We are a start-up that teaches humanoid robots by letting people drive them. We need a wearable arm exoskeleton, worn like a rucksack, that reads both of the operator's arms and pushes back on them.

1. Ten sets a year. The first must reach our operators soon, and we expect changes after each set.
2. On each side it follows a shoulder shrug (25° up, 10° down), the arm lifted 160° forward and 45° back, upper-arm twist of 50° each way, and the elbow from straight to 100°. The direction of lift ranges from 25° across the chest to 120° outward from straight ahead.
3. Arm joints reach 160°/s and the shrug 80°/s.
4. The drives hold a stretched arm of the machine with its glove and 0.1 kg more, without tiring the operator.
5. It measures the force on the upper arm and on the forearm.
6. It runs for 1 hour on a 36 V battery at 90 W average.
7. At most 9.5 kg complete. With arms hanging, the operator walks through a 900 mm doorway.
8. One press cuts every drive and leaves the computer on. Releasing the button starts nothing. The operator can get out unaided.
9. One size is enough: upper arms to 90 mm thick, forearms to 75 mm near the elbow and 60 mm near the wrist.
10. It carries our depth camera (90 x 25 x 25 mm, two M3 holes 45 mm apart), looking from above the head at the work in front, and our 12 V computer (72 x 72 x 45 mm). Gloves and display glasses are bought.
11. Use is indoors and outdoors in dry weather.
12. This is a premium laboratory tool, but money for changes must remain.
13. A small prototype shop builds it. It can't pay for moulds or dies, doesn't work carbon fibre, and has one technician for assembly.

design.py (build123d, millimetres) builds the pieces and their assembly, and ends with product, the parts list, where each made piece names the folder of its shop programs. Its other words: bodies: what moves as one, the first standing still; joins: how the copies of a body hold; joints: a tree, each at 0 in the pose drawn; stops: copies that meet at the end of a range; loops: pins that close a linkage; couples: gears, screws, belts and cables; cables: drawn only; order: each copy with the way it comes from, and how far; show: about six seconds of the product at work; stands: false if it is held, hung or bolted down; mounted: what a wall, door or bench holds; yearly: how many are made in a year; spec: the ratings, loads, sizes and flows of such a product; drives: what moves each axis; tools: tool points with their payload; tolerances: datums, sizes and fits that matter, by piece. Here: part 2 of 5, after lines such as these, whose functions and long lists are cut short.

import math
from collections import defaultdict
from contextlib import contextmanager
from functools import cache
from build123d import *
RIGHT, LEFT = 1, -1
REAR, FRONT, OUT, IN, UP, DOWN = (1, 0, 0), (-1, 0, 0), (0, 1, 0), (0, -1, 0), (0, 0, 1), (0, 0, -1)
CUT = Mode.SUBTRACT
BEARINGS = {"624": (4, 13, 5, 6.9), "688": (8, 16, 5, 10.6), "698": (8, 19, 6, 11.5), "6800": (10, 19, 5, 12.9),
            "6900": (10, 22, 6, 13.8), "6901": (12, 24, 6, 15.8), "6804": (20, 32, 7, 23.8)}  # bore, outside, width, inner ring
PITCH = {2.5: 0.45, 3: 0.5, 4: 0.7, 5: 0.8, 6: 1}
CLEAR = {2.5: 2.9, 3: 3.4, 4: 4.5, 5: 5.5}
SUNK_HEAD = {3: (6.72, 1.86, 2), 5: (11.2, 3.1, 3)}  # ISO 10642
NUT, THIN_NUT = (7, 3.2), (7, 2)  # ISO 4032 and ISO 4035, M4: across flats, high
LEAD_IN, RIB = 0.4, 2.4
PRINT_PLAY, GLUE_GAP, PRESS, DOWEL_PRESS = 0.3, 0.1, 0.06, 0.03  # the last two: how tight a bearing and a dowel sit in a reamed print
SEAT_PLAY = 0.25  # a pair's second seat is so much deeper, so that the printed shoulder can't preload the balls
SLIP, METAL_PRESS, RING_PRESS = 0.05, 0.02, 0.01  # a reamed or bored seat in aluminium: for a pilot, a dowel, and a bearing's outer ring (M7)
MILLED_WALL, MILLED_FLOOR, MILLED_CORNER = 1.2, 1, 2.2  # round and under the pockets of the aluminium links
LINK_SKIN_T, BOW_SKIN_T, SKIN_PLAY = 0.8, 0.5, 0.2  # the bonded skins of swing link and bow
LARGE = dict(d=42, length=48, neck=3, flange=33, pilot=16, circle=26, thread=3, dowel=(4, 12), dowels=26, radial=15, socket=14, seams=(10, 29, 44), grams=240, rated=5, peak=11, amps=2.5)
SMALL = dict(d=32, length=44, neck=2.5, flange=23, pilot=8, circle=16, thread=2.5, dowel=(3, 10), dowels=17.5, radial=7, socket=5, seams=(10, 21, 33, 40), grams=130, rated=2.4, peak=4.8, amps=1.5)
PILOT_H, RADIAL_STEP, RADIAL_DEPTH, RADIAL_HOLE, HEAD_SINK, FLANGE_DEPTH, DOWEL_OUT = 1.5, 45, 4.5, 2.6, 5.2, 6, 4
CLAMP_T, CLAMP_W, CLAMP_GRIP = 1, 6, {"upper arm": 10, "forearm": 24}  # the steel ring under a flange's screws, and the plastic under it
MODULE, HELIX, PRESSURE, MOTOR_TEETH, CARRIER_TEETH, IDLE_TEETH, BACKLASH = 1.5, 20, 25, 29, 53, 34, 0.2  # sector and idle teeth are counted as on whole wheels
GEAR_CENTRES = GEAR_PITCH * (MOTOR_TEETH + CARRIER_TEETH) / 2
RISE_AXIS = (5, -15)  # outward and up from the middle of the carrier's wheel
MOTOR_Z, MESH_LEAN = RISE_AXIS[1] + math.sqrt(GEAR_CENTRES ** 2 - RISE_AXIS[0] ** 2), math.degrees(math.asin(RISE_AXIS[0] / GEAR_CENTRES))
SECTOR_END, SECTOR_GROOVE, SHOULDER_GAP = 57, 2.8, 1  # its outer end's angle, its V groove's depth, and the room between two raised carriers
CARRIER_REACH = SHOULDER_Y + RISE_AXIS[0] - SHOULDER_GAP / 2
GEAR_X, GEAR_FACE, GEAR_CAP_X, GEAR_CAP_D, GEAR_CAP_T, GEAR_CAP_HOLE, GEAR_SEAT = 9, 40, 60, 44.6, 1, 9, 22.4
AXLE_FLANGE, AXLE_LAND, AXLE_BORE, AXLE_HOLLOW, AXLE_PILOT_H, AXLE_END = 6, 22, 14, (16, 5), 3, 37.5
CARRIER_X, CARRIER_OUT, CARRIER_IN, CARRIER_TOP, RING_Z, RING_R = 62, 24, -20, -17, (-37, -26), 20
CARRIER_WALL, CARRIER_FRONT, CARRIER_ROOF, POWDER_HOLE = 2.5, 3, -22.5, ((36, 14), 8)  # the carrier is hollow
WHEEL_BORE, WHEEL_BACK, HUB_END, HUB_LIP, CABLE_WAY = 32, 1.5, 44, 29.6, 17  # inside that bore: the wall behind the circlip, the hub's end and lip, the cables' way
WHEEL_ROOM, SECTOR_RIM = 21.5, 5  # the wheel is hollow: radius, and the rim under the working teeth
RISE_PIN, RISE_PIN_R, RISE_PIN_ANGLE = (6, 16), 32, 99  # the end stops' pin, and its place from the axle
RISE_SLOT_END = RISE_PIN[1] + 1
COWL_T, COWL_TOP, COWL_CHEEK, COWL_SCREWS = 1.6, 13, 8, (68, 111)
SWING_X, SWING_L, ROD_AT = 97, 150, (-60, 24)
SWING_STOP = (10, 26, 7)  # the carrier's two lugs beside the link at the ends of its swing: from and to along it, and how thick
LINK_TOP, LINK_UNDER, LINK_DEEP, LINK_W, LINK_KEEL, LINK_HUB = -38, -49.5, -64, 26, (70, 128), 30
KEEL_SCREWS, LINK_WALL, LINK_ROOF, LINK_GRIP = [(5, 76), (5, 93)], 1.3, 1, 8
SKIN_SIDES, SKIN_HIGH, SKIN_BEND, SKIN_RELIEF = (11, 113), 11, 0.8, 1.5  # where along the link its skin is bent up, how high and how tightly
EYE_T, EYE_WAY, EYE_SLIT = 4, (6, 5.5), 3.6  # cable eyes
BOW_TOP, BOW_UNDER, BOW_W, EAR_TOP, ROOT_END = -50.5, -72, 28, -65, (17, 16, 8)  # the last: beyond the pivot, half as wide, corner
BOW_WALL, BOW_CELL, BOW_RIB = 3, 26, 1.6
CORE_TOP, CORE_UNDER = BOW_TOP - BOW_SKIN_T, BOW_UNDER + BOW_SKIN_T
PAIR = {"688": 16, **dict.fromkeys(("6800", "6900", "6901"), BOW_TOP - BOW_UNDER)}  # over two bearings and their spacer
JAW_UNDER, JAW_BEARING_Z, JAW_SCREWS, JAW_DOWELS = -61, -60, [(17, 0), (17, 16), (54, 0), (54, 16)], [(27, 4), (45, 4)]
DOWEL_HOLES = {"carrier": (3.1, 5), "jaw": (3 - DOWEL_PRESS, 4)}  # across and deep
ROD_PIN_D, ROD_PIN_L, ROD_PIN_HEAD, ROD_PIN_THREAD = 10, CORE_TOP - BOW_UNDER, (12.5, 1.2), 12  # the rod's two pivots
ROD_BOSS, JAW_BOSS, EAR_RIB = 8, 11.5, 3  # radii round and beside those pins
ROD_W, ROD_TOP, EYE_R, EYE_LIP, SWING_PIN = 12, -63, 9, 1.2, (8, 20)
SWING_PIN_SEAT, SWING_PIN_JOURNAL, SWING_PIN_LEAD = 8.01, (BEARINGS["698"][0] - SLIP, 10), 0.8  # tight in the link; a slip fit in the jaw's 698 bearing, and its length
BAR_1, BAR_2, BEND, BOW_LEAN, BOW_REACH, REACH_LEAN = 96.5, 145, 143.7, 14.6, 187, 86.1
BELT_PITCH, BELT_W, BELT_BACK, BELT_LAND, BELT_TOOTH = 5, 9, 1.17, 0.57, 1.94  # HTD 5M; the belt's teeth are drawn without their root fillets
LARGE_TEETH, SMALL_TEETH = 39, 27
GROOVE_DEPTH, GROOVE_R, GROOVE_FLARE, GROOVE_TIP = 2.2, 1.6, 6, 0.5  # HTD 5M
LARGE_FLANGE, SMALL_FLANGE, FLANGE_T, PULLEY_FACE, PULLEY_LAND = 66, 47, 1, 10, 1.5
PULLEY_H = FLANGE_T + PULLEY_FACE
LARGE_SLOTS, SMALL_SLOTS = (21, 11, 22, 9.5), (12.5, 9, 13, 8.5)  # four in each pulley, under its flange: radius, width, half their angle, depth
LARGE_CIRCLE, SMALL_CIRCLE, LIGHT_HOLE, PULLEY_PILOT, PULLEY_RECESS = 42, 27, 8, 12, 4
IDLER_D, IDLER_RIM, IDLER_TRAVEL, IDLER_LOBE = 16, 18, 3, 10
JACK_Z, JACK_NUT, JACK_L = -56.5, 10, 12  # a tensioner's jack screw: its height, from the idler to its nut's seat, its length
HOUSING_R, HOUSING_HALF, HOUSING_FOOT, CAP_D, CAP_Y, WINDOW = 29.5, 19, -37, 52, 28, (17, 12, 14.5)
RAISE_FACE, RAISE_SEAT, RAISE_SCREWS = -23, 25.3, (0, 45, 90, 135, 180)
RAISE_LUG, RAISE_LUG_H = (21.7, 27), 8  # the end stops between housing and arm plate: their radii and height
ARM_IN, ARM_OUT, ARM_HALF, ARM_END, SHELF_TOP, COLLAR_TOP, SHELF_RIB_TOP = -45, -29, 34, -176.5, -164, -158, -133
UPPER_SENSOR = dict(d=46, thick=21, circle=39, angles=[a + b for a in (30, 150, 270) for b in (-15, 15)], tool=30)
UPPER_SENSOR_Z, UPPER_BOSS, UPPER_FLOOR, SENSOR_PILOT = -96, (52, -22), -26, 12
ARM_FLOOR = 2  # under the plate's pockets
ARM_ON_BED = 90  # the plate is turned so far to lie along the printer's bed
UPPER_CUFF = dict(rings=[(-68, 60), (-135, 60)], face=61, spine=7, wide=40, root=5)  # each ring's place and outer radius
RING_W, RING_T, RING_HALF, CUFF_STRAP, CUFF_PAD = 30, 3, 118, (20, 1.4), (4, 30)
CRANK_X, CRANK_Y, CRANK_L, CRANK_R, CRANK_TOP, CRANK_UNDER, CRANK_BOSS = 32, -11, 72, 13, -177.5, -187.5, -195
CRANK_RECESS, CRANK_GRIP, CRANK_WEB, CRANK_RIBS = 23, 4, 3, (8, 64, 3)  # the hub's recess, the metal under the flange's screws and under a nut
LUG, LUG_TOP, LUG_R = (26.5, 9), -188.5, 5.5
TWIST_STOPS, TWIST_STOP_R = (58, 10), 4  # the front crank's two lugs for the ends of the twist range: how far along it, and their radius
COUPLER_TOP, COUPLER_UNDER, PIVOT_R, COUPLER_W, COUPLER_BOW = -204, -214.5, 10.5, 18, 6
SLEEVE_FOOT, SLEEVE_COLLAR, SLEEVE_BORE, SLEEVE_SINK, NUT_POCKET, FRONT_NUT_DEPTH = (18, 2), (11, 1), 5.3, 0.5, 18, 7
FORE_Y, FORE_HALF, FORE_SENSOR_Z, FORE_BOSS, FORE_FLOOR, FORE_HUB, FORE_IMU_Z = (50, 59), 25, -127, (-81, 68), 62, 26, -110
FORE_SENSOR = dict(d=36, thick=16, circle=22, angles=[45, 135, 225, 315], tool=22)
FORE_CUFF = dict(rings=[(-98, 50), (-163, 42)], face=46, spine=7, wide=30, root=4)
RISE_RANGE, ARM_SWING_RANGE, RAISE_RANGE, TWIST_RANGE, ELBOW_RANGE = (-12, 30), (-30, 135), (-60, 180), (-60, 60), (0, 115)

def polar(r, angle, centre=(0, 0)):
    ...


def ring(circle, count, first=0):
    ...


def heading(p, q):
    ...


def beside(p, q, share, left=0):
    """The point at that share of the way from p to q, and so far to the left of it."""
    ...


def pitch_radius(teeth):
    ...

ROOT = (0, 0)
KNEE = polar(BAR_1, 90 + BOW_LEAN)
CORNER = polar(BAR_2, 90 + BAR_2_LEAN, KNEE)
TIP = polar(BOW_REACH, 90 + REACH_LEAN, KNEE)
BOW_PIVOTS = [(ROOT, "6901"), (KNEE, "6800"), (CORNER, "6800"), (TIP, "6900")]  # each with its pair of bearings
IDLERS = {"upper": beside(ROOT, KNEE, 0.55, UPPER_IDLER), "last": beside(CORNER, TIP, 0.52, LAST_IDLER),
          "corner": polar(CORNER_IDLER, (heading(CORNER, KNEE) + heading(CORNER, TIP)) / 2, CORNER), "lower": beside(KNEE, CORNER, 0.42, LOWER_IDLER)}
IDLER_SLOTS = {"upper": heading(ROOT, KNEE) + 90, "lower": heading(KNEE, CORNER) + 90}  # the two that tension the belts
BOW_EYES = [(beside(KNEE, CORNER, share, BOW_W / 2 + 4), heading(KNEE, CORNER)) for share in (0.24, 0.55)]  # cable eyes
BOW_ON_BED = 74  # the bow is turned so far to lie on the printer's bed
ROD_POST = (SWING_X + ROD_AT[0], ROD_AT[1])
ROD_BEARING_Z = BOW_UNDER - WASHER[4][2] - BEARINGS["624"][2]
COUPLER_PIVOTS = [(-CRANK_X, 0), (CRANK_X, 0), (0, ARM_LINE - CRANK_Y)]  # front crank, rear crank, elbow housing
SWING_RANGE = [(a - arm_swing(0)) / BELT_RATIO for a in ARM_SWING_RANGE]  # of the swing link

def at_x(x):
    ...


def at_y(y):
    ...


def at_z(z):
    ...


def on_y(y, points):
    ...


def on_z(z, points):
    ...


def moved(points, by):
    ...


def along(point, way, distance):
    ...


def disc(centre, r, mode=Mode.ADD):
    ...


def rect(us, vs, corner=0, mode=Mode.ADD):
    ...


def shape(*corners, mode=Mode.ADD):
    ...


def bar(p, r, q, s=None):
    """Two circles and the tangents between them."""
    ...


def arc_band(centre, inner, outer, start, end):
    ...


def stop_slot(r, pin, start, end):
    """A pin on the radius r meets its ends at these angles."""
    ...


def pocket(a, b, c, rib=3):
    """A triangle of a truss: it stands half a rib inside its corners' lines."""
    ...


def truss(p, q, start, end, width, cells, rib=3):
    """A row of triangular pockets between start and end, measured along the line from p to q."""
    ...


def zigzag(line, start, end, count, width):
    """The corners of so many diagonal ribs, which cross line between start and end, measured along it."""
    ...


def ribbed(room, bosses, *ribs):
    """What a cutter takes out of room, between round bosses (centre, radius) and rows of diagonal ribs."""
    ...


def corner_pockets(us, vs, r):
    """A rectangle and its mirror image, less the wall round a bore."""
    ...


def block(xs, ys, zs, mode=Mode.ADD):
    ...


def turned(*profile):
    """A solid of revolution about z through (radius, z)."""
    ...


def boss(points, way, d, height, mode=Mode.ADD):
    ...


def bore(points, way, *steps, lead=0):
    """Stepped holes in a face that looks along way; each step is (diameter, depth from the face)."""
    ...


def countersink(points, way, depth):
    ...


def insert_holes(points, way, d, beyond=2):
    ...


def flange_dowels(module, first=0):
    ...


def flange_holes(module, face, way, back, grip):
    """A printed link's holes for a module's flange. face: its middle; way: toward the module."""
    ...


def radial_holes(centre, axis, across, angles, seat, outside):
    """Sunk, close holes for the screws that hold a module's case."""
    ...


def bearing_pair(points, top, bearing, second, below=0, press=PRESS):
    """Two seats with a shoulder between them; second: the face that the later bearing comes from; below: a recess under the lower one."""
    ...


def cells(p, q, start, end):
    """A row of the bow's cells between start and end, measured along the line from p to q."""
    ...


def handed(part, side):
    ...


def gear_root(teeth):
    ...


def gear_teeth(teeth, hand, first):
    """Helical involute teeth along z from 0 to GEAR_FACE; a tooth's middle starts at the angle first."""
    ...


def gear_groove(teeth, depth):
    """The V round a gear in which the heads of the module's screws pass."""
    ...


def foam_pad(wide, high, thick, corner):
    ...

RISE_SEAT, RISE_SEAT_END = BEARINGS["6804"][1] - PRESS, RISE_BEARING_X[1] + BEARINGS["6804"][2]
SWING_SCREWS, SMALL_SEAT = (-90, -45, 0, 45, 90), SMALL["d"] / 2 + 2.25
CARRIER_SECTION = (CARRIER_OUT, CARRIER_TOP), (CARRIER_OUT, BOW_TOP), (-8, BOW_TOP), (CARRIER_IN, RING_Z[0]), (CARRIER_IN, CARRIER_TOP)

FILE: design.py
def wheel_room():
    """The hollow behind the wheel's bore. It leaves the teeth their rims, the inner flank its wall, and the stop pin's slot a solid bed."""
    floor = GEAR_X + CARRIER_FRONT
    with BuildPart() as room:
        with BuildSketch(at_x(floor)):
            disc((0, 0), WHEEL_ROOM)
            disc(RISE_AXIS, gear_root(CARRIER_TEETH) - SECTOR_RIM, Mode.INTERSECT)
            with Locations(Location(RISE_AXIS, 180 - RISE_RANGE[1])):
                Rectangle(2 * (CARRIER_REACH - CARRIER_WALL), 2 * GEAR_CENTRES, mode=Mode.INTERSECT)
        extrude(amount=GEAR_FACE - CARRIER_FRONT - CARRIER_WALL)
        with BuildSketch(at_x(floor)):
            add(arc_band(RISE_AXIS, RISE_PIN_R - RISE_PIN[0], GEAR_CENTRES, 0, 180))
        extrude(amount=RISE_SLOT_END + CARRIER_WALL - floor, mode=CUT)
        boss([(GEAR_X + GEAR_FACE, 0, 0)], FRONT, WHEEL_BORE, GEAR_FACE / 2)
    return room.part


def carrier_wheel(side):
    """The working sector about the rise axis, and the idle teeth round the wheel's middle. The teeth of both sides have the same hand."""
    axis, far, raised = (side * RISE_AXIS[0], RISE_AXIS[1]), GEAR_CENTRES, 180 - RISE_RANGE[1]
    on_axis, on_middle = (Plane((GEAR_X, *centre), x_dir=UP, z_dir=REAR) for centre in (axis, (0, 0)))
    about_axis = lambda *corners: moved([(side * y, z) for y, z in corners], axis)
    end, flank = polar(gear_root(CARRIER_TEETH), SECTOR_END), polar(CARRIER_REACH, raised)
    fan = about_axis((0, 0), end, (end[0], far), polar(far, raised))
    with BuildPart() as sector:
        add(on_axis * gear_teeth(CARRIER_TEETH, -1, side * MESH_LEAN))
        with BuildSketch(at_x(GEAR_X - 1)):
            shape(*fan)
        extrude(amount=GEAR_FACE + 2, mode=Mode.INTERSECT)
        add(on_axis * gear_groove(CARRIER_TEETH, SECTOR_GROOVE), mode=CUT)
    with BuildPart() as wheel:
        add(on_middle * gear_teeth(IDLE_TEETH, -1, 0))
        add(on_middle * gear_groove(IDLE_TEETH, SECTOR_GROOVE), mode=CUT)
        with BuildSketch(at_x(GEAR_X - 1)):
            shape(*fan)
        extrude(amount=GEAR_FACE + 2, mode=CUT)
        add(sector.part)
        with BuildSketch(at_x(GEAR_X - 1)):  # the inner flank clears the other carrier when both shoulders are raised
            shape(*about_axis(polar(far, raised - 90, flank), flank, (-CARRIER_REACH, 0), (-far, 0), (-far, far)))
        extrude(amount=GEAR_FACE + 2, mode=CUT)
    return wheel.part


@cache
def make_carrier(side):
    """Its origin is in the middle of its wheel, at the back plate's front face. It is nylon, because its teeth bear on the warm motor gear all session."""
    axis, back, mouth = (side * RISE_AXIS[0], RISE_AXIS[1]), GEAR_X + GEAR_FACE, GEAR_X + AXLE_FLANGE - 0.5
    hub_d = BEARINGS["6804"][1] + 2 * CARRIER_WALL
    with BuildPart() as room:
        with BuildSketch(at_x(GEAR_X + CARRIER_FRONT)):
            shape(*CARRIER_SECTION)
            offset(amount=-CARRIER_WALL)
            rect((CARRIER_IN, CARRIER_OUT), (CARRIER_TOP, CARRIER_ROOF), mode=CUT)
        extrude(amount=CARRIER_X - GEAR_X - CARRIER_FRONT - 2 * CARRIER_WALL)
        block((GEAR_X + GEAR_FACE - CARRIER_WALL, CARRIER_X), (CARRIER_IN, CARRIER_OUT), (CARRIER_TOP, RING_Z[1]), CUT)
        boss(on_z(BOW_TOP, JAW_SCREWS), UP, 11, 10, CUT)
        boss(on_z(BOW_TOP, JAW_DOWELS), UP, 8, 7, CUT)
        add(wheel_room())
        boss([(GEAR_X, *RISE_AXIS)], REAR, hub_d, GEAR_FACE, CUT)
        boss([(back, 0, 0)], FRONT, WHEEL_BORE, back - HUB_END)  # the circlip passes here, behind the hub's end
        with BuildSketch(at_x(GEAR_X)):  # the stop pin's slot
            with Locations(RISE_AXIS):
                stop_slot(RISE_PIN_R, RISE_PIN[0], *[RISE_PIN_ANGLE - angle for angle in RISE_RANGE[::-1]])
        extrude(amount=RISE_SLOT_END - GEAR_X)
    with BuildPart() as body:
        with BuildSketch(at_x(GEAR_X)):
            shape(*CARRIER_SECTION)
        extrude(amount=CARRIER_X - GEAR_X)
        chamfer(body.edges().filter_by(Axis.Y).group_by(Axis.Z)[-1].sort_by(Axis.X)[-1], CARRIER_TOP - RING_Z[1] - 0.5)
        with BuildSketch(at_z(RING_Z[0])):
            rect((CARRIER_X, SWING_X + RING_R), (CARRIER_IN, CARRIER_OUT))
        extrude(amount=RING_Z[1] - RING_Z[0])
        with BuildSketch(at_z(LINK_FOOT)):  # the swing link's end stops
            for way, swung in zip((-1, 1), SWING_RANGE):
                with Locations(Location((SWING_X, 0), -swung)):
                    rect([way * (LINK_W / 2 + SLIP + t) for t in (0, SWING_STOP[2])], SWING_STOP[:2])
        extrude(amount=RING_Z[1] - LINK_FOOT)
        bore(on_z(BOW_TOP, POWDER_HOLE[:1]), DOWN, (POWDER_HOLE[1], CARRIER_WALL))
        boss([(GEAR_X, *RISE_AXIS)], REAR, hub_d, GEAR_FACE)
        bore([(SWING_X, 0, RING_Z[1])], UP, (SMALL["d"] + SLIP, RING_Z[1] - LINK_TOP - SMALL["neck"]), (SMALL["flange"] + 3, 12), lead=LEAD_IN)
        radial_holes((SWING_X, 0, LINK_TOP + SMALL["radial"]), UP, REAR, SWING_SCREWS, SMALL_SEAT, 34)
        insert_holes(on_z(BOW_TOP, JAW_SCREWS), DOWN, 4)
        bore(on_z(BOW_TOP, JAW_DOWELS), DOWN, DOWEL_HOLES["carrier"], lead=0.3)
        if side == LEFT:
            insert_holes([(x, CARRIER_OUT, sum(RING_Z) / 2) for x in COWL_SCREWS], OUT, 2.5, 1)
    with BuildPart() as carrier:
        add(handed(body.part, side))
        add(carrier_wheel(side))
        add(handed(room.part, side), mode=CUT)
        bore([(GEAR_X, *axis)], FRONT, (LARGE["flange"] + 1, mouth - GEAR_X), (HUB_LIP, GEAR_FACE - WHEEL_BACK), (CABLE_WAY, CARRIER_X - GEAR_X))
        bore([(mouth, *axis)], FRONT, (RISE_SEAT, RISE_SEAT_END - mouth), lead=LEAD_IN)
    return carrier.part


def rod_pin_seat(point, top):
    bore([(*point, top)], UP, (ROD_PIN_HEAD[0] + PRINT_PLAY, top - CORE_TOP + ROD_PIN_HEAD[1]), (ROD_PIN_D + GLUE_GAP, top - BOW_UNDER))


@cache
def make_jaw(side):
    with BuildPart() as jaw:
        with BuildSketch(at_z(JAW_UNDER)):
            rect((GEAR_X + 1, CARRIER_X), (-8, CARRIER_OUT), 3)
            bar((CARRIER_X - 16, 8), 16, (SWING_X, 0), 14)
            disc(ROD_POST, JAW_BOSS)
        extrude(amount=BOW_TOP - JAW_UNDER)
        with BuildSketch(at_z(JAW_UNDER)):
            rect((31, 41), (-5, 6), 2)
            rect((61, 82), (-6, 12), 3)
        extrude(amount=BOW_TOP - JAW_UNDER - RIB, mode=CUT)
        with Locations((*ROD_POST, BOW_UNDER)):
            Cone(ROD_BOSS, JAW_BOSS, JAW_UNDER - BOW_UNDER, align=(Align.CENTER, Align.CENTER, Align.MIN))
        bore([(SWING_X, 0, BOW_TOP)], UP, (BEARINGS["698"][1] - PRESS, BOW_TOP - JAW_BEARING_Z), (BEARINGS["698"][1] - 2, BOW_TOP - JAW_UNDER), lead=LEAD_IN)
        bore(on_z(JAW_UNDER, JAW_SCREWS), DOWN, (7.6, 4.5), (CLEAR[4], BOW_TOP - JAW_UNDER))
        bore(on_z(BOW_TOP, JAW_DOWELS), UP, DOWEL_HOLES["jaw"], lead=0.3)
        rod_pin_seat(ROD_POST, BOW_TOP)
    return handed(jaw.part, side)


@cache
def make_cowl():
    """Over the left swing module only."""
    x0, x1, y1 = CARRIER_X + 2, SWING_X + RING_R, CARRIER_OUT + COWL_T

    def plan(inset):
        rect((x0 + inset, SWING_X), (inset - RING_R, y1 - inset))
        rect((SWING_X, x1 - inset), (0, y1 - inset))
        disc((SWING_X, 0), RING_R - inset)

    with BuildPart() as cowl:
        with BuildSketch(at_z(RING_Z[1])):
            plan(0)
        extrude(amount=COWL_TOP - RING_Z[1])
        with BuildSketch(at_x(x0)):  # the sloping cheek
            shape((y1, RING_Z[1] + 1), (y1, COWL_TOP), (y1 - COWL_CHEEK, COWL_TOP))
        extrude(amount=SWING_X - 1 - x0, mode=CUT)
        with BuildSketch(at_z(RING_Z[1])):
            disc((SWING_X, 0), SMALL["d"] / 2 + 1)
            rect((x0 + COWL_T, SWING_X), (COWL_T - RING_R, 0))
        extrude(amount=COWL_TOP - COWL_T - RING_Z[1], mode=CUT)
        with BuildSketch(at_x(x0 + COWL_T)):
            shape((0, RING_Z[1]), (y1 - COWL_T, RING_Z[1]), (y1 - COWL_CHEEK - COWL_T, COWL_TOP - COWL_T), (0, COWL_TOP - COWL_T))
        extrude(amount=x1 - x0 - 2 * COWL_T, mode=CUT)
        block((x0, x1), (CARRIER_OUT, y1), RING_Z)
        with BuildSketch(at_z(COWL_TOP)):
            rect((SWING_X - 11, SWING_X + 11), (-10, 10), 6)
        extrude(amount=-COWL_T, mode=CUT)
        bore([(x, y1, sum(RING_Z) / 2) for x in COWL_SCREWS], OUT, (CLEAR[2.5], COWL_T))
    return handed(cowl.part, LEFT)


# ======================================================================== swing
LARGE_SCREWS = ring(LARGE_CIRCLE, 4)
LARGE_LIGHTS = [polar(LARGE_CIRCLE / 2, angle) for angle in range(0, 360, 30) if angle % 90]
SMALL_TAPPED, SMALL_PLAIN = ring(SMALL_CIRCLE, 4), ring(SMALL_CIRCLE, 4, 45)


LINK_END = (0, SWING_L)
LINK_FOOT, LINK_SINK, LINK_SPOKE, LINK_CORNER, LINK_BEVEL = LINK_UNDER + LINK_SKIN_T, 5, 6, 3.2, 0.6
LINK_HALF, SKIN_FLOOR = LINK_W / 2 - LINK_SKIN_T - GLUE_GAP, LINK_W / 2 - LINK_SKIN_T - SKIN_BEND  # half widths: the link between its skin's sides, and the skin between its bends


def link_outline():
    with BuildSketch() as outline:
        bar((0, 0), LINK_HALF, LINK_END)
        disc(LINK_END, LINK_HUB)
        fillet([v for v in outline.vertices() if v.Y > SWING_L / 2 and abs(abs(v.X) - LINK_HALF) < 0.01], 15)
    return outline.sketch

def link_pockets():
    half, (first, last) = LINK_HALF - LINK_WALL, [y for x, y in KEEL_SCREWS]
    with BuildSketch() as quarter:
        Circle(LINK_HUB - LINK_WALL - LINK_BEVEL)
        rect((LINK_SPOKE / 2, LINK_HUB), (LINK_SPOKE / 2, LINK_HUB), mode=Mode.INTERSECT)
        corners = quarter.vertices().sort_by_distance((0, 0, 0))
        fillet(corners[1:], LINK_CORNER)
        fillet(quarter.vertices().sort_by_distance((0, 0, 0))[0], 15)
    with BuildSketch() as pockets:
        rect((-half, half), (14, first - 4), LINK_CORNER)
        rect((-half, 1), (first - 2.5, last + 2.5), LINK_CORNER)
        rect((-half, half), (last + 4, SWING_L - LINK_HUB + 1), LINK_CORNER)
        for angle in range(0, 360, 90):
            add(Location(LINK_END, angle) * quarter.sketch)
    return pockets.sketch


@cache
def make_swing_link():
    """Hollow from below. Its bonded skin closes it to a box, because the arm's weight twists it."""
    thick = LINK_TOP - LINK_FOOT
    with BuildPart() as link:
        extrude(at_z(LINK_FOOT) * link_outline(), amount=thick)
        chamfer(link.edges().group_by(Axis.Z)[0], LINK_BEVEL)
        extrude(at_z(LINK_FOOT) * link_pockets(), amount=thick - LINK_ROOF, mode=CUT)
        bore(on_z(LINK_FOOT, ring(SMALL["circle"], 6)), DOWN, (LINK_SINK, thick - LINK_GRIP), (CLEAR[2.5], thick))
        bore(on_z(LINK_FOOT, flange_dowels(SMALL)), DOWN, (SMALL["dowel"][0] - METAL_PRESS, thick))
        bore([(0, 0, LINK_FOOT)], DOWN, (SWING_PIN[0] - METAL_PRESS, thick), lead=0.3)
        bore([(0, 0, LINK_TOP)], UP, (SMALL["pilot"] + SLIP, PILOT_H + 0.5), lead=0.3)
        bore([(*LINK_END, LINK_TOP)], UP, (BEARINGS["6901"][3], thick), lead=0.3)
        bore(on_z(LINK_TOP, moved(LARGE_SCREWS, LINK_END)), UP, (3, thick))
        bore(on_z(LINK_TOP, KEEL_SCREWS), UP, (CLEAR[4], thick))
    return link.part


SWING_PIN_PROFILE = [(0, 0), (SWING_PIN_JOURNAL[0] / 2 - SWING_PIN_LEAD, 0), (SWING_PIN_JOURNAL[0] / 2, SWING_PIN_LEAD), (SWING_PIN_JOURNAL[0] / 2, SWING_PIN_JOURNAL[1]),
                     (SWING_PIN_SEAT / 2, SWING_PIN_JOURNAL[1] + 1), (SWING_PIN_SEAT / 2, SWING_PIN[1] - LEAD_IN), (SWING_PIN_SEAT / 2 - LEAD_IN, SWING_PIN[1]), (0, SWING_PIN[1])]


@cache
def make_swing_pin():
    """It is pressed into the bare link. The jaw's bearing slides onto its journal by hand, so that no press force passes the swing module,
    and a medium-strength retaining compound in the ring's bore takes up the play."""
    with BuildPart() as pin:
        add(turned(*SWING_PIN_PROFILE))
    return pin.part


def skin_floor():
    start, end = SKIN_SIDES
    with BuildSketch() as floor:
        add(link_outline())
        rect((-LINK_W, LINK_W), (-LINK_W, end + SKIN_RELIEF), mode=CUT)
        rect((-SKIN_FLOOR, SKIN_FLOOR), SKIN_SIDES)
        rect((SKIN_RELIEF - SKIN_FLOOR, SKIN_FLOOR - SKIN_RELIEF), (end, end + SKIN_RELIEF))
        for centre, d in [(LINK_END, BEARINGS["6901"][3] + SKIN_PLAY)] + [(p, CLEAR[4]) for p in KEEL_SCREWS]:
            disc(centre, d / 2, CUT)
    return floor.sketch


@cache
def make_link_skin():
    """A channel whose sides lap the link's by 9 mm, where the glue bears 1.8 MPa at full reach."""
    inside = LINK_W / 2 - LINK_SKIN_T
    with BuildPart() as skin:
        with BuildSketch(at_y(SKIN_SIDES[0])):
            rect((-LINK_W / 2, LINK_W / 2), (0, 2 * SKIN_HIGH), SKIN_BEND + LINK_SKIN_T)
            rect((-inside, inside), (LINK_SKIN_T, 2 * SKIN_HIGH), SKIN_BEND, CUT)
            rect((-LINK_W, LINK_W), (SKIN_HIGH, 2 * SKIN_HIGH), mode=CUT)
            rect((-SKIN_FLOOR, SKIN_FLOOR), (0, SKIN_HIGH), mode=CUT)
        extrude(amount=SKIN_SIDES[1] - SKIN_SIDES[0], dir=OUT)
        extrude(skin_floor(), amount=LINK_SKIN_T, dir=UP)
    return skin.part


@cache
def make_keel():
    with BuildPart() as keel:
        block((-LINK_W / 2, LINK_W / 2), LINK_KEEL, (LINK_DEEP, LINK_UNDER))
        with BuildSketch(at_z(LINK_DEEP)):
            truss((0, 0), LINK_END, LINK_KEEL[0] + 1, LINK_KEEL[1] - 1, LINK_W - 3, 3)
        extrude(amount=LINK_UNDER - LINK_DEEP, mode=CUT)
        boss(on_z(LINK_DEEP, KEEL_SCREWS), UP, 12, LINK_UNDER - LINK_DEEP)
        insert_holes(on_z(LINK_UNDER, KEEL_SCREWS), UP, 4)
    return keel.part


@cache
def make_swing_rod():
    under, end = ROD_BEARING_Z - EYE_LIP, (0, SWING_L)
    with BuildPart() as rod:
        with BuildSketch(at_z(under)):
            bar((0, 0), ROD_W / 2, end)
            for centre in ((0, 0), end):
                disc(centre, EYE_R)
        extrude(amount=EYE_LIP + BEARINGS["624"][2])
        block((-ROD_W / 2, ROD_W / 2), (12, SWING_L - 24), (under, ROD_TOP))
        block((RIB - ROD_W / 2, ROD_W / 2 - RIB), (12 + RIB, SWING_L - 24 - RIB), (under, ROD_TOP - RIB), CUT)  # a channel, open below
        bore(on_z(ROD_BEARING_Z + 5, [(0, 0), end]), UP, (BEARINGS["624"][1] + GLUE_GAP, 5), (11, 5 + EYE_LIP), lead=LEAD_IN)
    return rod.part


ROD_PIN_PROFILE = [(0, 0), (ROD_PIN_D / 2 - LEAD_IN, 0), (ROD_PIN_D / 2, LEAD_IN), (ROD_PIN_D / 2, ROD_PIN_L - ROD_PIN_HEAD[1]), (ROD_PIN_HEAD[0] / 2, ROD_PIN_L - ROD_PIN_HEAD[1]),
                   (ROD_PIN_HEAD[0] / 2, ROD_PIN_L), (0, ROD_PIN_L)]


@cache
def make_rod_pin():
    """It is bonded through the whole height of jaw or bow, where the rod's 360 N press with 8 MPa. The rod's bearing is clamped against its end."""
    with BuildPart() as pin:
        add(turned(*ROD_PIN_PROFILE))
        bore([(0, 0, 0)], DOWN, (4, ROD_PIN_THREAD), (4 - PITCH[4], ROD_PIN_L))
    return pin.part


ROOT_HOLES_AT, ROOT_HOLES = -5, [((0, 0), 4)] + [((u, v), 2) for u in (-3.2, 3.2) for v in (-4, 4)]  # in the outer face of the bow's root


def root_frame():
    return Location(ROOT, heading(ROOT, KNEE))


def bow_outline():
    beyond, half, corner = ROOT_END
    with BuildSketch() as first_bar:
        shape((-beyond, -half), (BAR_1, -BOW_W / 2), (BAR_1, BOW_W / 2), (-beyond, half))
        fillet(first_bar.vertices().group_by(Axis.X)[0], corner)
    with BuildSketch() as outline:
        add(root_frame() * first_bar.sketch)
        bar(KNEE, BOW_W / 2, CORNER)
        bar(CORNER, BOW_W / 2, TIP)
        bar(CORNER, 13, IDLERS["corner"], IDLER_LOBE)
        for name, angle in IDLER_SLOTS.items():
            bar(polar(-IDLER_TRAVEL, angle, IDLERS[name]), IDLER_LOBE, polar(IDLER_TRAVEL, angle, IDLERS[name]))
        disc(IDLERS["last"], IDLER_LOBE)
    return outline.sketch


EAR_ROOT = beside(ROOT, KNEE, 0.35)


def bow_ear():
    """For the swing rod."""
    with BuildSketch() as ear:
        bar(ROOT, 13, ROD_AT, EYE_R)
        bar(EAR_ROOT, 7, ROD_AT, 6)
        shape(ROOT, EAR_ROOT, ROD_AT)
    return ear.sketch


def idler_holes():
    with BuildSketch() as holes:
        for name, centre in IDLERS.items():
            with Locations(Location(centre, IDLER_SLOTS.get(name, 0))):
                SlotOverall(2 * IDLER_TRAVEL + CLEAR[4], CLEAR[4]) if name in IDLER_SLOTS else Circle(CLEAR[4] / 2)
    return holes.sketch


@cache
def make_bow(side):
    """The core of the outer shoulder link: three bars with a pulley's shaft at each end and bend. Two bonded skins close its cells to boxes."""
    with BuildPart() as bow:
        extrude(at_z(CORE_UNDER) * bow_outline(), amount=CORE_TOP - CORE_UNDER)
        extrude(at_z(CORE_UNDER) * bow_ear(), amount=EAR_TOP - CORE_UNDER)
        with BuildSketch(at_z(CORE_UNDER)):  # the bottom skin closes it
            pocket(polar(18, 175), polar(32, 128), polar(50, 158), rib=0)
        extrude(amount=EAR_TOP - CORE_UNDER - 1.5, mode=CUT)
        with BuildSketch(at_z(CORE_UNDER)):  # the rod pin's boss and its rib, beside the keel's way
            disc(ROD_AT, ROD_BOSS)
            bar(EAR_ROOT, EAR_RIB, ROD_AT)
        extrude(amount=CORE_TOP - CORE_UNDER)
        for centre, angle in BOW_EYES:  # the cable is pressed in through the slit
            with Locations(Location((*centre, CORE_UNDER), (0, 0, angle))):
                block((-EYE_T / 2, EYE_T / 2), (-5, 4.5), (0, EYE_WAY[0] + 6))
                block((-EYE_T, EYE_T), (-4, EYE_WAY[1] - 4), (3, EYE_WAY[0] + 3), CUT)
                block((-EYE_T, EYE_T), (-4, EYE_SLIT - 4), (3, EYE_WAY[0] + 6), CUT)
        with BuildSketch(at_z(CORE_UNDER)):
            for (p, near), (q, far), idler in zip(BOW_PIVOTS, BOW_PIVOTS[1:], ("upper", "lower", "last")):
                solid = (Vector(IDLERS[idler]) - Vector(p)).dot((Vector(q) - Vector(p)).normalized())
                cells(p, q, BEARINGS[near][1] / 2 + BOW_WALL, solid - POST_FOOT[0] / 2)
                cells(p, q, solid + POST_FOOT[0] / 2, math.dist(p, q) - BEARINGS[far][1] / 2 - BOW_WALL)
                if idler != "lower":  # that one's post stands on the bar's middle
                    with Locations(Location(p, heading(p, q))):
                        rect((solid - POST_FOOT[0] / 2 + BOW_RIB, solid + POST_FOOT[0] / 2 - BOW_RIB), (BOW_WALL - BOW_W / 2, 0), 2)
        extrude(amount=CORE_TOP - CORE_UNDER, mode=CUT)
        for centre, bearing in BOW_PIVOTS:
            outside, deep = BEARINGS[bearing][1], BEARINGS[bearing][2] - BOW_SKIN_T
            bore([(*centre, CORE_TOP)], UP, (outside - PRESS, deep), (outside - 2, CORE_TOP - CORE_UNDER), lead=LEAD_IN)
            bore([(*centre, CORE_UNDER)], DOWN, (outside - PRESS, deep + SEAT_PLAY), lead=LEAD_IN)
        rod_pin_seat(ROD_AT, CORE_TOP)
        extrude(at_z(CORE_UNDER) * idler_holes(), amount=CORE_TOP - CORE_UNDER, mode=CUT)
        for name, angle in IDLER_SLOTS.items():  # the jack screw's way and the pocket of its nut
            way = (*polar(1, angle), 0)
            bore([along((*IDLERS[name], JACK_Z), way, IDLER_TRAVEL + IDLER_LOBE)], way, (CLEAR[4] - 0.2, IDLER_TRAVEL + IDLER_LOBE))
            with Locations(Location(IDLERS[name], angle)):
                block((JACK_NUT - NUT[1] - PRINT_PLAY, JACK_NUT), (-NUT[0] / 2 - 0.15, NUT[0] / 2 + 0.15), (JACK_Z - 0.6 * NUT[0], CORE_TOP), CUT)
        for (u, v), d in ROOT_HOLES:
            bore([(*beside(ROOT, KNEE, (ROOT_HOLES_AT + u) / BAR_1, -ROOT_END[1]), (BOW_TOP + BOW_UNDER) / 2 + v)], (*polar(1, heading(ROOT, KNEE) - 90), 0), (d, 2.2))
    with BuildPart() as laid:
        add(handed(bow.part.rotate(Axis.Z, BOW_ON_BED), side))
    return laid.part


def bow_skin(with_ear):
    with BuildPart() as skin:
        with BuildSketch():
            add(bow_outline())
            if with_ear:
                add(bow_ear())
                disc(ROD_AT, (ROD_PIN_D + SKIN_PLAY) / 2, CUT)
            add(idler_holes(), mode=CUT)
            for centre, bearing in BOW_PIVOTS:
                disc(centre, (BEARINGS[bearing][1] + SKIN_PLAY) / 2, CUT)
        extrude(amount=BOW_SKIN_T)
    return skin.part


@cache
def make_bow_top_skin():
    return bow_skin(False)


@cache
def make_bow_bottom_skin():
    return bow_skin(True)


def groove_side(teeth):
    """One side of an HTD 5M groove that looks along x: the middle of its floor's arc, the ends of its flank, the middle of its tip's arc, and where that meets the rim."""
    r = pitch_radius(teeth) - BELT_LAND
    floor = (r - GROOVE_DEPTH + GROOVE_R, 0)
    start, way = Vector(polar(GROOVE_R + GROOVE_TIP, 90 + GROOVE_FLARE, floor)), Vector(polar(1, GROOVE_FLARE))
    flank = math.sqrt(start.dot(way) ** 2 + (r - GROOVE_TIP) ** 2 - start.dot(start)) - start.dot(way)
    tip = tuple(start + way * flank)[:2]
    return floor, polar(GROOVE_R, 90 + GROOVE_FLARE, floor), polar(GROOVE_TIP, GROOVE_FLARE - 90, tip), tip, polar(r, heading((0, 0), tip))


def pulley_teeth(teeth):
    """The toothed section of an HTD 5M pulley; a groove looks along x."""
    r, pitch = pitch_radius(teeth) - BELT_LAND, 360 / teeth
    floor, low, high, tip, rim = groove_side(teeth)
    side = [Edge.make_line(low, high), Edge.make_three_point_arc(high, polar(GROOVE_TIP, -45, tip), rim)]
    one = side + [edge.mirror(Plane.XZ) for edge in side] + [Edge.make_three_point_arc((low[0], -low[1]), (r - GROOVE_DEPTH, 0), low),
                                                             Edge.make_three_point_arc(rim, polar(r, pitch / 2), polar(r, pitch - heading((0, 0), rim)))]
    return at_z(FLANGE_T) * Face(Wire([edge.rotate(Axis.Z, k * pitch) for k in range(teeth) for edge in one]))


SHAFT_L, SLEEVE_L = PAIR["6800"] - 0.2, PAIR["688"] - 0.2  # the screw clamps the inner rings before it meets the shaft's end
SHAFT_THREAD, SHAFT_SINK = (5, 11, 13), 0.8  # M5, how deep it is tapped and drilled; room for the screw's cone
LARGE_SHAFT, SMALL_SHAFT = ("6901", LINK_TOP - BOW_TOP), ("6800", PULLEY_LAND)  # the bearing, and the shoulder above it


def pulley_shaft(bearing, shoulder):
    d, land = BEARINGS[bearing][0], BEARINGS[bearing][3] - 0.1
    return [(0, 0), (land / 2, 0), (land / 2, -shoulder), (d / 2, -shoulder), (d / 2, LEAD_IN - shoulder - SHAFT_L), (d / 2 - LEAD_IN, -shoulder - SHAFT_L), (0, -shoulder - SHAFT_L)]


def pulley_slot(r, width, half):
    with BuildSketch() as slot:
        SlotArc(Edge.make_three_point_arc(*[polar(r, 45 + angle) for angle in (-half, 0, half)]), width)
    return slot.sketch


def pulley(teeth, flange, slots, shaft=None):
    boss([(0, 0, 0)], UP, flange, FLANGE_T)
    extrude(pulley_teeth(teeth), amount=PULLEY_FACE, dir=UP)
    for angle in range(0, 360, 90):
        extrude(Location((0, 0, PULLEY_H), (0, 0, angle)) * pulley_slot(*slots[:3]), amount=slots[3], dir=DOWN, mode=CUT)
    if shaft:
        add(turned(*pulley_shaft(*shaft)))
        bore([(0, 0, -shaft[1] - SHAFT_L)], DOWN, SHAFT_THREAD[:2], (SHAFT_THREAD[0] - PITCH[5], SHAFT_THREAD[2]), lead=SHAFT_SINK)


LARGE_RECESS = (28, 7)
LARGE_HOLLOW, SMALL_HOLLOW = [(8, 22)], [(10, 9), (5, 19)]  # drilled down the shaft from the upper face, across and deep


@cache
def make_large_pulley():
    with BuildPart() as wheel:
        pulley(LARGE_TEETH, LARGE_FLANGE, LARGE_SLOTS, LARGE_SHAFT)
        bore([(0, 0, PULLEY_H)], UP, LARGE_RECESS, *LARGE_HOLLOW)
        bore(on_z(PULLEY_H, LARGE_SCREWS), UP, (CLEAR[3], PULLEY_H))
        bore(on_z(PULLEY_H, LARGE_LIGHTS), UP, (LIGHT_HOLE, PULLEY_H))
    return wheel.part


@cache
def make_small_pulley():
    with BuildPart() as wheel:
        pulley(SMALL_TEETH, SMALL_FLANGE, SMALL_SLOTS, SMALL_SHAFT)
        bore([(0, 0, PULLEY_H)], UP, (PULLEY_PILOT, PULLEY_RECESS), *SMALL_HOLLOW, lead=LEAD_IN)
        bore(on_z(PULLEY_H, SMALL_TAPPED), UP, (3, PULLEY_H))
        countersink(on_z(0, SMALL_PLAIN), DOWN, PULLEY_H)
    return wheel.part


UPPER_SPIGOT, UPPER_BORE, UPPER_LIGHT = (PULLEY_PILOT - 0.05, 3), 9.5, 5


@cache
def make_upper_pulley():
    with BuildPart() as wheel:
        pulley(SMALL_TEETH, SMALL_FLANGE, SMALL_SLOTS)
        boss([(0, 0, 0)], DOWN, *UPPER_SPIGOT)
        chamfer(wheel.edges().group_by(Axis.Z)[0], LEAD_IN)
        bore([(0, 0, PULLEY_H)], UP, (UPPER_BORE, PULLEY_H + UPPER_SPIGOT[1]))
        bore(on_z(PULLEY_H, SMALL_TAPPED), UP, (CLEAR[3], PULLEY_H))
        bore(on_z(PULLEY_H, SMALL_PLAIN), UP, (UPPER_LIGHT, PULLEY_H))
    return wheel.part


LARGE_FLANGE_HOLES = [((0, 0), LARGE_RECESS[0])] + [(p, CLEAR[3]) for p in LARGE_SCREWS] + [(p, LIGHT_HOLE) for p in LARGE_LIGHTS]
SMALL_FLANGE_HOLES = [((0, 0), PULLEY_PILOT + 0.2)] + [(p, CLEAR[3]) for p in SMALL_TAPPED + SMALL_PLAIN]


def pulley_flange(d, holes):
    with BuildPart() as flange:
        with BuildSketch():
            Circle(d / 2)
            for centre, hole in holes:
                disc(centre, hole / 2, CUT)
        extrude(amount=FLANGE_T)
    return flange.part


@cache
def make_large_flange():
    return pulley_flange(LARGE_FLANGE, LARGE_FLANGE_HOLES)


@cache
def make_small_flange():
    return pulley_flange(SMALL_FLANGE, SMALL_FLANGE_HOLES)


IDLER_SHOULDER, IDLER_FACE = 11, (-2, 8.5)


@cache
def make_idler_roller():
    """Its bearing stands on z = 0; the belt runs under the rim."""
    under, top = IDLER_FACE
    with BuildPart() as roller:
        add(turned((0, under), (IDLER_D / 2, under), (IDLER_D / 2, top), (IDLER_RIM / 2, top), (IDLER_RIM / 2, top + FLANGE_T), (0, top + FLANGE_T)))
        bore([(0, 0, under)], DOWN, (BEARINGS["624"][1] + GLUE_GAP, BEARINGS["624"][2] - under), (IDLER_SHOULDER, 12), lead=0.3)
    return roller.part


POST_FOOT, POST_D, POST_LAND, POST_BORE, POST_HEIGHTS = (16, 1.5), 9, (6.5, 0.5), 4.2, {"Low": 4.8, "High": 14.8}


def post_profile(height):
    neck = height - POST_LAND[1]
    return [(POST_BORE / 2, 0), (POST_FOOT[0] / 2, 0), (POST_FOOT[0] / 2, POST_FOOT[1]), (POST_D / 2, POST_FOOT[1]), (POST_D / 2, neck), (POST_LAND[0] / 2, neck), (POST_LAND[0] / 2, height), (POST_BORE / 2, height)]


def idler_post(height):
    """Its bolt clamps it through both skins, and its wide foot keeps it upright under the belt's 180 N."""
    with BuildPart() as post:
        add(turned(*post_profile(height)))
    return post.part


@cache
def make_low_idler_post():
    return idler_post(POST_HEIGHTS["Low"])


@cache
def make_high_idler_post():
    return idler_post(POST_HEIGHTS["High"])


CAP_T, CAP_ACROSS = 2.5, {"Shaft cap": 13, "Root cap": 15.5}
CAP_HOLE = SUNK_HEAD[5][0] - 2 * CAP_T + 0.3


def shaft_cap(name):
    """It lies on a bearing's inner ring, under a countersunk M5 screw."""
    with BuildPart() as cap:
        boss([(0, 0, 0)], UP, CAP_ACROSS[name], CAP_T)
        bore([(0, 0, CAP_T)], UP, (CAP_HOLE, CAP_T), lead=(SUNK_HEAD[5][0] - CAP_HOLE) / 2)
    return cap.part


@cache
def make_shaft_cap():
    return shaft_cap("Shaft cap")


@cache
def make_root_cap():
    return shaft_cap("Root cap")


SPACERS = {"6901": "Root spacer", "6800": "Shaft spacer", "6900": "Tip spacer", "688": "Pivot spacer"}


def spacer(bearing):
    bore_d, outside, width, inner = BEARINGS[bearing]
    with BuildPart() as ring_:
        boss([(0, 0, 0)], UP, round(inner), PAIR[bearing] - 2 * width)
        bore([(0, 0, 0)], DOWN, (bore_d + 0.2, PAIR[bearing]), lead=0.2)
    return ring_.part


@cache
def make_shaft_spacer():
    return spacer("6800")


@cache
def make_root_spacer():
    return spacer("6901")


@cache
def make_tip_spacer():
    return spacer("6900")


@cache
def make_pivot_spacer():
    return spacer("688")


def clamp_ring(module):
    """It spreads the flange screws' load, so that the plastic under it bears 10 MPa."""
    with BuildPart() as ring_:
        boss([(0, 0, 0)], UP, module["circle"] + CLAMP_W, CLAMP_T)
        bore([(0, 0, 0)], DOWN, (module["circle"] - CLAMP_W, CLAMP_T))
        bore(on_z(0, ring(module["circle"], 6)), DOWN, (CLEAR[module["thread"]], CLAMP_T))
    return ring_.part


@cache
def make_large_clamp_ring():
    return clamp_ring(LARGE)


@cache
def make_small_clamp_ring():
    return clamp_ring(SMALL)


# ======================================================================== raise and upper arm
def raise_lug(middle):
    """The two lugs share equally what the raise range leaves of the circle."""
    half = (360 - RAISE_RANGE[1] + RAISE_RANGE[0]) / 4
    return arc_band((0, 0), *RAISE_LUG, middle - half, middle + half)


@cache
def make_shoulder_housing():
    with BuildPart() as housing:
        with BuildSketch(at_y(-HOUSING_HALF)):
            Circle(HOUSING_R)
            rect((-HOUSING_R, HOUSING_R), (HOUSING_FOOT, 0))
        extrude(amount=2 * HOUSING_HALF, dir=OUT)
        chamfer(housing.faces().sort_by(Axis.Y)[-1].edges(), 1.5)
        boss([(0, HOUSING_HALF, 0)], OUT, CAP_D, CAP_Y - HOUSING_HALF)
        chamfer(housing.faces().sort_by(Axis.Y)[-1].edges(), 1)
        boss([(0, 0, HOUSING_FOOT)], DOWN, PULLEY_PILOT - 0.2, PULLEY_RECESS)
        chamfer(housing.edges().group_by(Axis.Z)[0], LEAD_IN)
        bore([(0, -HOUSING_HALF, 0)], IN, (LARGE["d"] + PRINT_PLAY, HOUSING_HALF + RAISE_FACE + LARGE["length"]), lead=LEAD_IN)
        with BuildSketch(at_y(CAP_Y)):
            with Locations((0, WINDOW[2])):
                RectangleRounded(*WINDOW[:2], 2)
        extrude(amount=6, dir=IN, mode=CUT)
        with BuildSketch(at_y(-HOUSING_HALF)):  # pockets behind the arm plate
            corner_pockets((13.5, HOUSING_R - RIB), (HOUSING_FOOT + RIB, -6), LARGE["d"] / 2 + RIB)
            for angle in RAISE_SCREWS[:-1]:
                add(arc_band((0, 0), LARGE["d"] / 2 + 2, HOUSING_R - 2, angle + 10, angle + RADIAL_STEP - 10))
        extrude(amount=2 * HOUSING_HALF - 3, dir=OUT, mode=CUT)
        extrude(at_y(-HOUSING_HALF) * raise_lug(-90), amount=RAISE_LUG_H, dir=IN)
        radial_holes((0, RAISE_FACE + LARGE["radial"], 0), IN, REAR, RAISE_SCREWS, RAISE_SEAT, HOUSING_R + 1)
        insert_holes(on_z(HOUSING_FOOT, SMALL_PLAIN), DOWN, 3)
    return housing.part


def sensor_screws(sensor):
    return [polar(sensor["circle"] / 2, angle) for angle in sensor["angles"]]


FRONT_PIVOT, REAR_PIVOT, TWIST_SCREWS = (-CRANK_X, CRANK_Y), (CRANK_X, CRANK_Y), (90, 135, 180, 225)
REAR_PIVOT_TOP = ARM_END + PAIR["688"]

@cache
def make_upper_arm(side):
    sensor, edge = (0, UPPER_SENSOR_Z), ARM_HALF - 2
    with BuildPart() as arm:
        with BuildSketch(at_y(ARM_IN)):
            Circle(ARM_HALF)
            rect((-ARM_HALF, ARM_HALF), (ARM_END, 0))
        extrude(amount=ARM_OUT - ARM_IN, dir=OUT)
        with BuildSketch(at_y(ARM_OUT)):
            pocket((-edge, -22), (-edge, -76), (-8, -46))
            pocket((edge, -22), (edge, -76), (8, -46))
            pocket((6, -127), (edge, -112), (edge, -140))
            pocket((6, -127), (edge, -140), (6, SHELF_TOP))
        extrude(amount=ARM_OUT - ARM_IN - ARM_FLOOR, dir=IN, mode=CUT)
        with BuildSketch(at_y(ARM_OUT)):  # a shallow pocket between the sensor's boss and the shelf's rib
            rect((-1, 6), (SHELF_RIB_TOP + 2, SHELF_RIB_TOP + 8), 1)
        extrude(amount=5, dir=IN, mode=CUT)
        with BuildSketch(at_y(ARM_IN)):  # pockets toward the wearer
            pocket((-edge, -118), (-edge, ARM_END + 2), (0, -128))
            pocket((0, -128), (-edge, ARM_END + 2), (4, ARM_END + 2))
            pocket((-edge, -22), (edge, -22), (0, -50))
            pocket((-28, -71), (28, -71), (0, -50))
            for start, end in ((-35, 38), (41, 117), (123, 177), (183, 215)):  # the ribs stand behind the ends of the lug
                add(arc_band((0, 0), LARGE["flange"] / 2 + 3, ARM_HALF - 3, start, end))
        extrude(amount=ARM_OUT - ARM_IN - ARM_FLOOR, dir=OUT, mode=CUT)
        boss([(0, ARM_OUT, 0)], OUT, LARGE["flange"] + 5, RAISE_FACE - ARM_OUT)
        extrude(at_y(ARM_OUT) * raise_lug(90 + sum(RAISE_RANGE) / 2), amount=RAISE_LUG_H, dir=OUT)
        boss(on_y(ARM_OUT, [sensor]), OUT, UPPER_BOSS[0], UPPER_BOSS[1] - ARM_OUT)
        chamfer([e for e in arm.edges().filter_by(GeomType.CIRCLE) if abs(e.center().Y - UPPER_BOSS[1]) < 0.01], 1.5)
        with BuildSketch(at_z(ARM_END)):  # the shelf
            bar(FRONT_PIVOT, 16, REAR_PIVOT, 15)
            rect((-ARM_HALF, ARM_HALF), (ARM_OUT, CRANK_Y))
            shape((ARM_HALF, ARM_IN), (ARM_HALF, CRANK_Y), polar(15, -25, REAR_PIVOT))
            shape((-ARM_HALF, ARM_IN), (-ARM_HALF, CRANK_Y), polar(RING_R, 215, FRONT_PIVOT))
        extrude(amount=SHELF_TOP - ARM_END)
        with BuildSketch(at_z(ARM_END)):  # pockets on either side of the rib
            rect((-10, -1.2), (-26, 1), 2)
            rect((1.2, 18), (-26, 1), 2)
        extrude(amount=SHELF_TOP - ARM_END - 3, mode=CUT)
        boss(on_z(ARM_END, [FRONT_PIVOT]), UP, 2 * RING_R + 1, COLLAR_TOP - ARM_END)
        block((FRONT_PIVOT[0], FRONT_PIVOT[0] + RING_R - 2), (ARM_OUT, CRANK_Y), (SHELF_TOP, COLLAR_TOP))
        boss(on_z(ARM_END, [REAR_PIVOT]), UP, 26, PAIR["688"])
        with BuildSketch(at_x(-5)):  # the rib under which the shelf hangs
            shape((ARM_OUT, SHELF_TOP), (3, SHELF_TOP), (ARM_OUT + 6, SHELF_RIB_TOP), (ARM_OUT, SHELF_RIB_TOP))
        extrude(amount=10)
        flange_holes(LARGE, (0, RAISE_FACE, 0), OUT, RAISE_FACE - ARM_IN, CLAMP_GRIP["upper arm"])
        bore(on_y(ARM_IN, [sensor]), IN, (UPPER_SENSOR["d"] + 2, UPPER_FLOOR - ARM_IN), (SENSOR_PILOT + 0.2, UPPER_FLOOR - ARM_IN + 2), lead=LEAD_IN)
        block((0, -ARM_HALF), (ARM_IN, ARM_IN + 13), (UPPER_SENSOR_Z - 4.5, UPPER_SENSOR_Z + 4.5), CUT)  # the sensor's cable leaves here
        bore(on_y(UPPER_BOSS[1], moved(sensor_screws(UPPER_SENSOR), sensor)), OUT, (CLEAR[3], UPPER_BOSS[1] - UPPER_FLOOR))
        bore(on_z(COLLAR_TOP, [FRONT_PIVOT]), UP, (SMALL["d"] + PRINT_PLAY, COLLAR_TOP - CRANK_TOP - SMALL["neck"]), (SMALL["flange"] + 3, 20), lead=LEAD_IN)
        radial_holes((*FRONT_PIVOT, CRANK_TOP + SMALL["radial"]), UP, REAR, TWIST_SCREWS, SMALL_SEAT, 26)
        bearing_pair([REAR_PIVOT], REAR_PIVOT_TOP, "688", UP)
    with BuildPart() as laid:
        add(handed(arm.part.rotate(Axis.Y, ARM_ON_BED), side))
    return laid.part


def ring_centre(cuff, r):
    """Each ring stands 1 mm inside the face that meets the sensor."""
    return 0, cuff["face"] - 1 - r


def cuff_span(cuff):
    return min(z for z, r in cuff["rings"]) - RING_W / 2, max(z for z, r in cuff["rings"]) + RING_W / 2


STRAP_BAR, STRAP_SLOT = 7, 4  # along the ring from its tip


def cuff_ring(r, root):
    """About its middle; it thins from the root, which lies toward y, to RING_T at the strap's bars."""
    shift = 0.8 * (root - RING_T)
    with BuildPart() as band:
        with BuildSketch() as section:
            add(arc_band((0, 0), r / 2, r, 90 - RING_HALF, 90 + RING_HALF))
            disc((0, -shift), r - root + shift, CUT)
            fillet(section.vertices(), 1.1)
        extrude(amount=RING_W / 2, both=True)
        chamfer(band.edges().group_by(Axis.Z)[0] + band.edges().group_by(Axis.Z)[-1], 0.8)
    return band.part


def cuff_body(cuff, sensor, sensor_z):
    """Two open rings on a spine; y points to the sensor."""
    with BuildPart() as shell:
        block((-cuff["wide"] / 2, cuff["wide"] / 2), (cuff["face"] - cuff["spine"], cuff["face"]), cuff_span(cuff))
        chamfer(shell.faces().sort_by(Axis.Y)[0].edges(), 0.8)
        for z, r in cuff["rings"]:
            centre, per_mm = ring_centre(cuff, r), math.degrees(1 / r)
            add(Pos(*centre, z) * cuff_ring(r, cuff["root"]))
            with BuildSketch(at_z(z)):  # slots for the strap
                for way in (-1, 1):
                    add(arc_band(centre, r - RING_T - 1, r + 1, *sorted(90 + way * (RING_HALF - s * per_mm) for s in (STRAP_BAR, STRAP_BAR + STRAP_SLOT))))
            extrude(amount=CUFF_STRAP[0] / 2 + PRINT_PLAY, both=True, mode=CUT)
        countersink(on_y(cuff["face"] - cuff["spine"], moved(ring(sensor["tool"], 4, 45), (0, sensor_z))), IN, cuff["spine"])
        bore([(0, cuff["face"], sensor_z)], OUT, (SENSOR_PILOT + 0.2, 2), lead=LEAD_IN)
    return shell.part


@cache
def make_upper_cuff():
    return cuff_body(UPPER_CUFF, UPPER_SENSOR, UPPER_SENSOR_Z)


@cache
def make_forearm_cuff():
    return cuff_body(FORE_CUFF, FORE_SENSOR, FORE_SENSOR_Z)


CUFF_PAD_SIZE = (CUFF_PAD[1] - 10, 90)


@cache
def make_cuff_pad():
    return foam_pad(*CUFF_PAD_SIZE, CUFF_PAD[0], 4)


# ======================================================================== twist
CRANK_END = (0, CRANK_L)
CRANK_LUG = (LUG[0], CRANK_L + LUG[1])


def crank_outline(inset=0):
    with BuildSketch() as outline:
        bar((0, 0), CRANK_R - inset, CRANK_END, PIVOT_R - inset)
    return outline.sketch


def crank_lug():
    with BuildSketch() as outline:
        bar(CRANK_END, PIVOT_R, CRANK_LUG, LUG_R)
    return outline.sketch


def crank_pockets():
    return ribbed(crank_outline(MILLED_WALL), [((0, 0), CRANK_R), (CRANK_END, PIVOT_R)], zigzag(Edge.make_line((0, 0), CRANK_END), *CRANK_RIBS, CRANK_R + PIVOT_R))


def front_crank_outline():
    """With the two lugs that meet the rear crank at the ends of the twist."""
    lean = math.asin((CRANK_R - PIVOT_R) / CRANK_L)
    with BuildSketch() as outline:
        add(crank_outline())
        for end, y in zip(TWIST_RANGE, TWIST_STOPS):
            u, v = polar(2 * CRANK_X, -end)  # the rear crank's pivot, as the front crank sees it there
            bar((0, y), TWIST_STOP_R, (u - (CRANK_R + TWIST_STOP_R - (y - v) * math.sin(lean)) / math.cos(lean), y))
        fillet([v for v in outline.vertices() if 0 < v.X < CRANK_R + 1 and min(abs(abs(v.Y - y) - TWIST_STOP_R) for y in TWIST_STOPS) < 0.01], MILLED_CORNER)
    return outline.sketch


def crank_body(nut_depth, outline=crank_outline):
    extrude(at_z(CRANK_UNDER) * outline(), amount=CRANK_TOP - CRANK_UNDER, dir=UP)
    boss(on_z(CRANK_UNDER, [CRANK_END]), DOWN, 2 * PIVOT_R, CRANK_UNDER - CRANK_BOSS)
    extrude(at_z(CRANK_TOP) * crank_pockets(), amount=CRANK_TOP - CRANK_UNDER - MILLED_FLOOR, dir=DOWN, mode=CUT)
    bore([(*CRANK_END, CRANK_TOP)], UP, (NUT_POCKET, nut_depth))


def sleeve_seat(point, face, way):
    """A recess for a pivot sleeve's foot. The pivot's screw clamps metal only, from the cap to the nut."""
    bore([(*point, face)], way, (SLEEVE_FOOT[0] + SLIP, SLEEVE_FOOT[1]), (CLEAR[5], CRANK_TOP - CRANK_BOSS), lead=0.3)


HUB_NUT_Z, REAR_NUT_Z, FRONT_NUT_Z = CRANK_TOP - SLEEVE_FOOT[1] - CRANK_WEB, CRANK_BOSS + SLEEVE_FOOT[1] + CRANK_WEB, CRANK_TOP - FRONT_NUT_DEPTH


@cache
def make_front_crank(side):
    """The guide link's screw clamps its bearing against the lug."""
    thick = CRANK_TOP - CRANK_UNDER
    with BuildPart() as crank:
        crank_body(FRONT_NUT_DEPTH, front_crank_outline)
        extrude(at_z(CRANK_BOSS) * crank_lug(), amount=LUG_TOP - CRANK_BOSS, dir=UP)
        extrude(at_z(LUG_TOP) * crank_lug().face().intersect(crank_outline().face()).face(), amount=CRANK_UNDER - LUG_TOP, dir=UP)
        bore([(0, 0, CRANK_UNDER)], DOWN, (CRANK_RECESS, thick - CRANK_GRIP))
        bore([(0, 0, CRANK_TOP)], UP, (SMALL["pilot"] + SLIP, thick), lead=0.3)
        bore(on_z(CRANK_TOP, ring(SMALL["circle"], 6)), UP, (CLEAR[2.5], thick))
        bore(on_z(CRANK_TOP, flange_dowels(SMALL)), UP, (SMALL["dowel"][0] - METAL_PRESS, thick))
        sleeve_seat(CRANK_END, CRANK_BOSS, DOWN)
        bore(on_z(CRANK_BOSS, [CRANK_LUG]), DOWN, (4, LUG_TOP - CRANK_BOSS))
    return handed(crank.part, side)


@cache
def make_rear_crank():
    with BuildPart() as crank:
        crank_body(CRANK_TOP - REAR_NUT_Z)
        bore([(0, 0, CRANK_UNDER)], DOWN, (CRANK_RECESS, HUB_NUT_Z - CRANK_UNDER))
        sleeve_seat((0, 0), CRANK_TOP, UP)
        sleeve_seat(CRANK_END, CRANK_BOSS, DOWN)
    return crank.part


OUTER_PIVOT_TOP, INNER_PIVOT_TOP = CRANK_BOSS - SLEEVE_COLLAR[1], COUPLER_UNDER + PAIR["688"]
LEG_ENDS = COUPLER_PIVOTS[0], COUPLER_PIVOTS[2]
LEG_LINE = Edge.make_three_point_arc(LEG_ENDS[0], beside(*LEG_ENDS, 0.5, -COUPLER_BOW), LEG_ENDS[1])


def coupler_outline():
    front, rear, inner = COUPLER_PIVOTS
    with BuildSketch() as outline:
        bar(front, PIVOT_R, rear)
        SlotArc(LEG_LINE, COUPLER_W)
        disc(inner, PIVOT_R)
        fillet([v for v in outline.vertices() if v.Y < 0 and math.dist((v.X, v.Y), rear) > 2 * PIVOT_R], 5.5)
    return outline.sketch
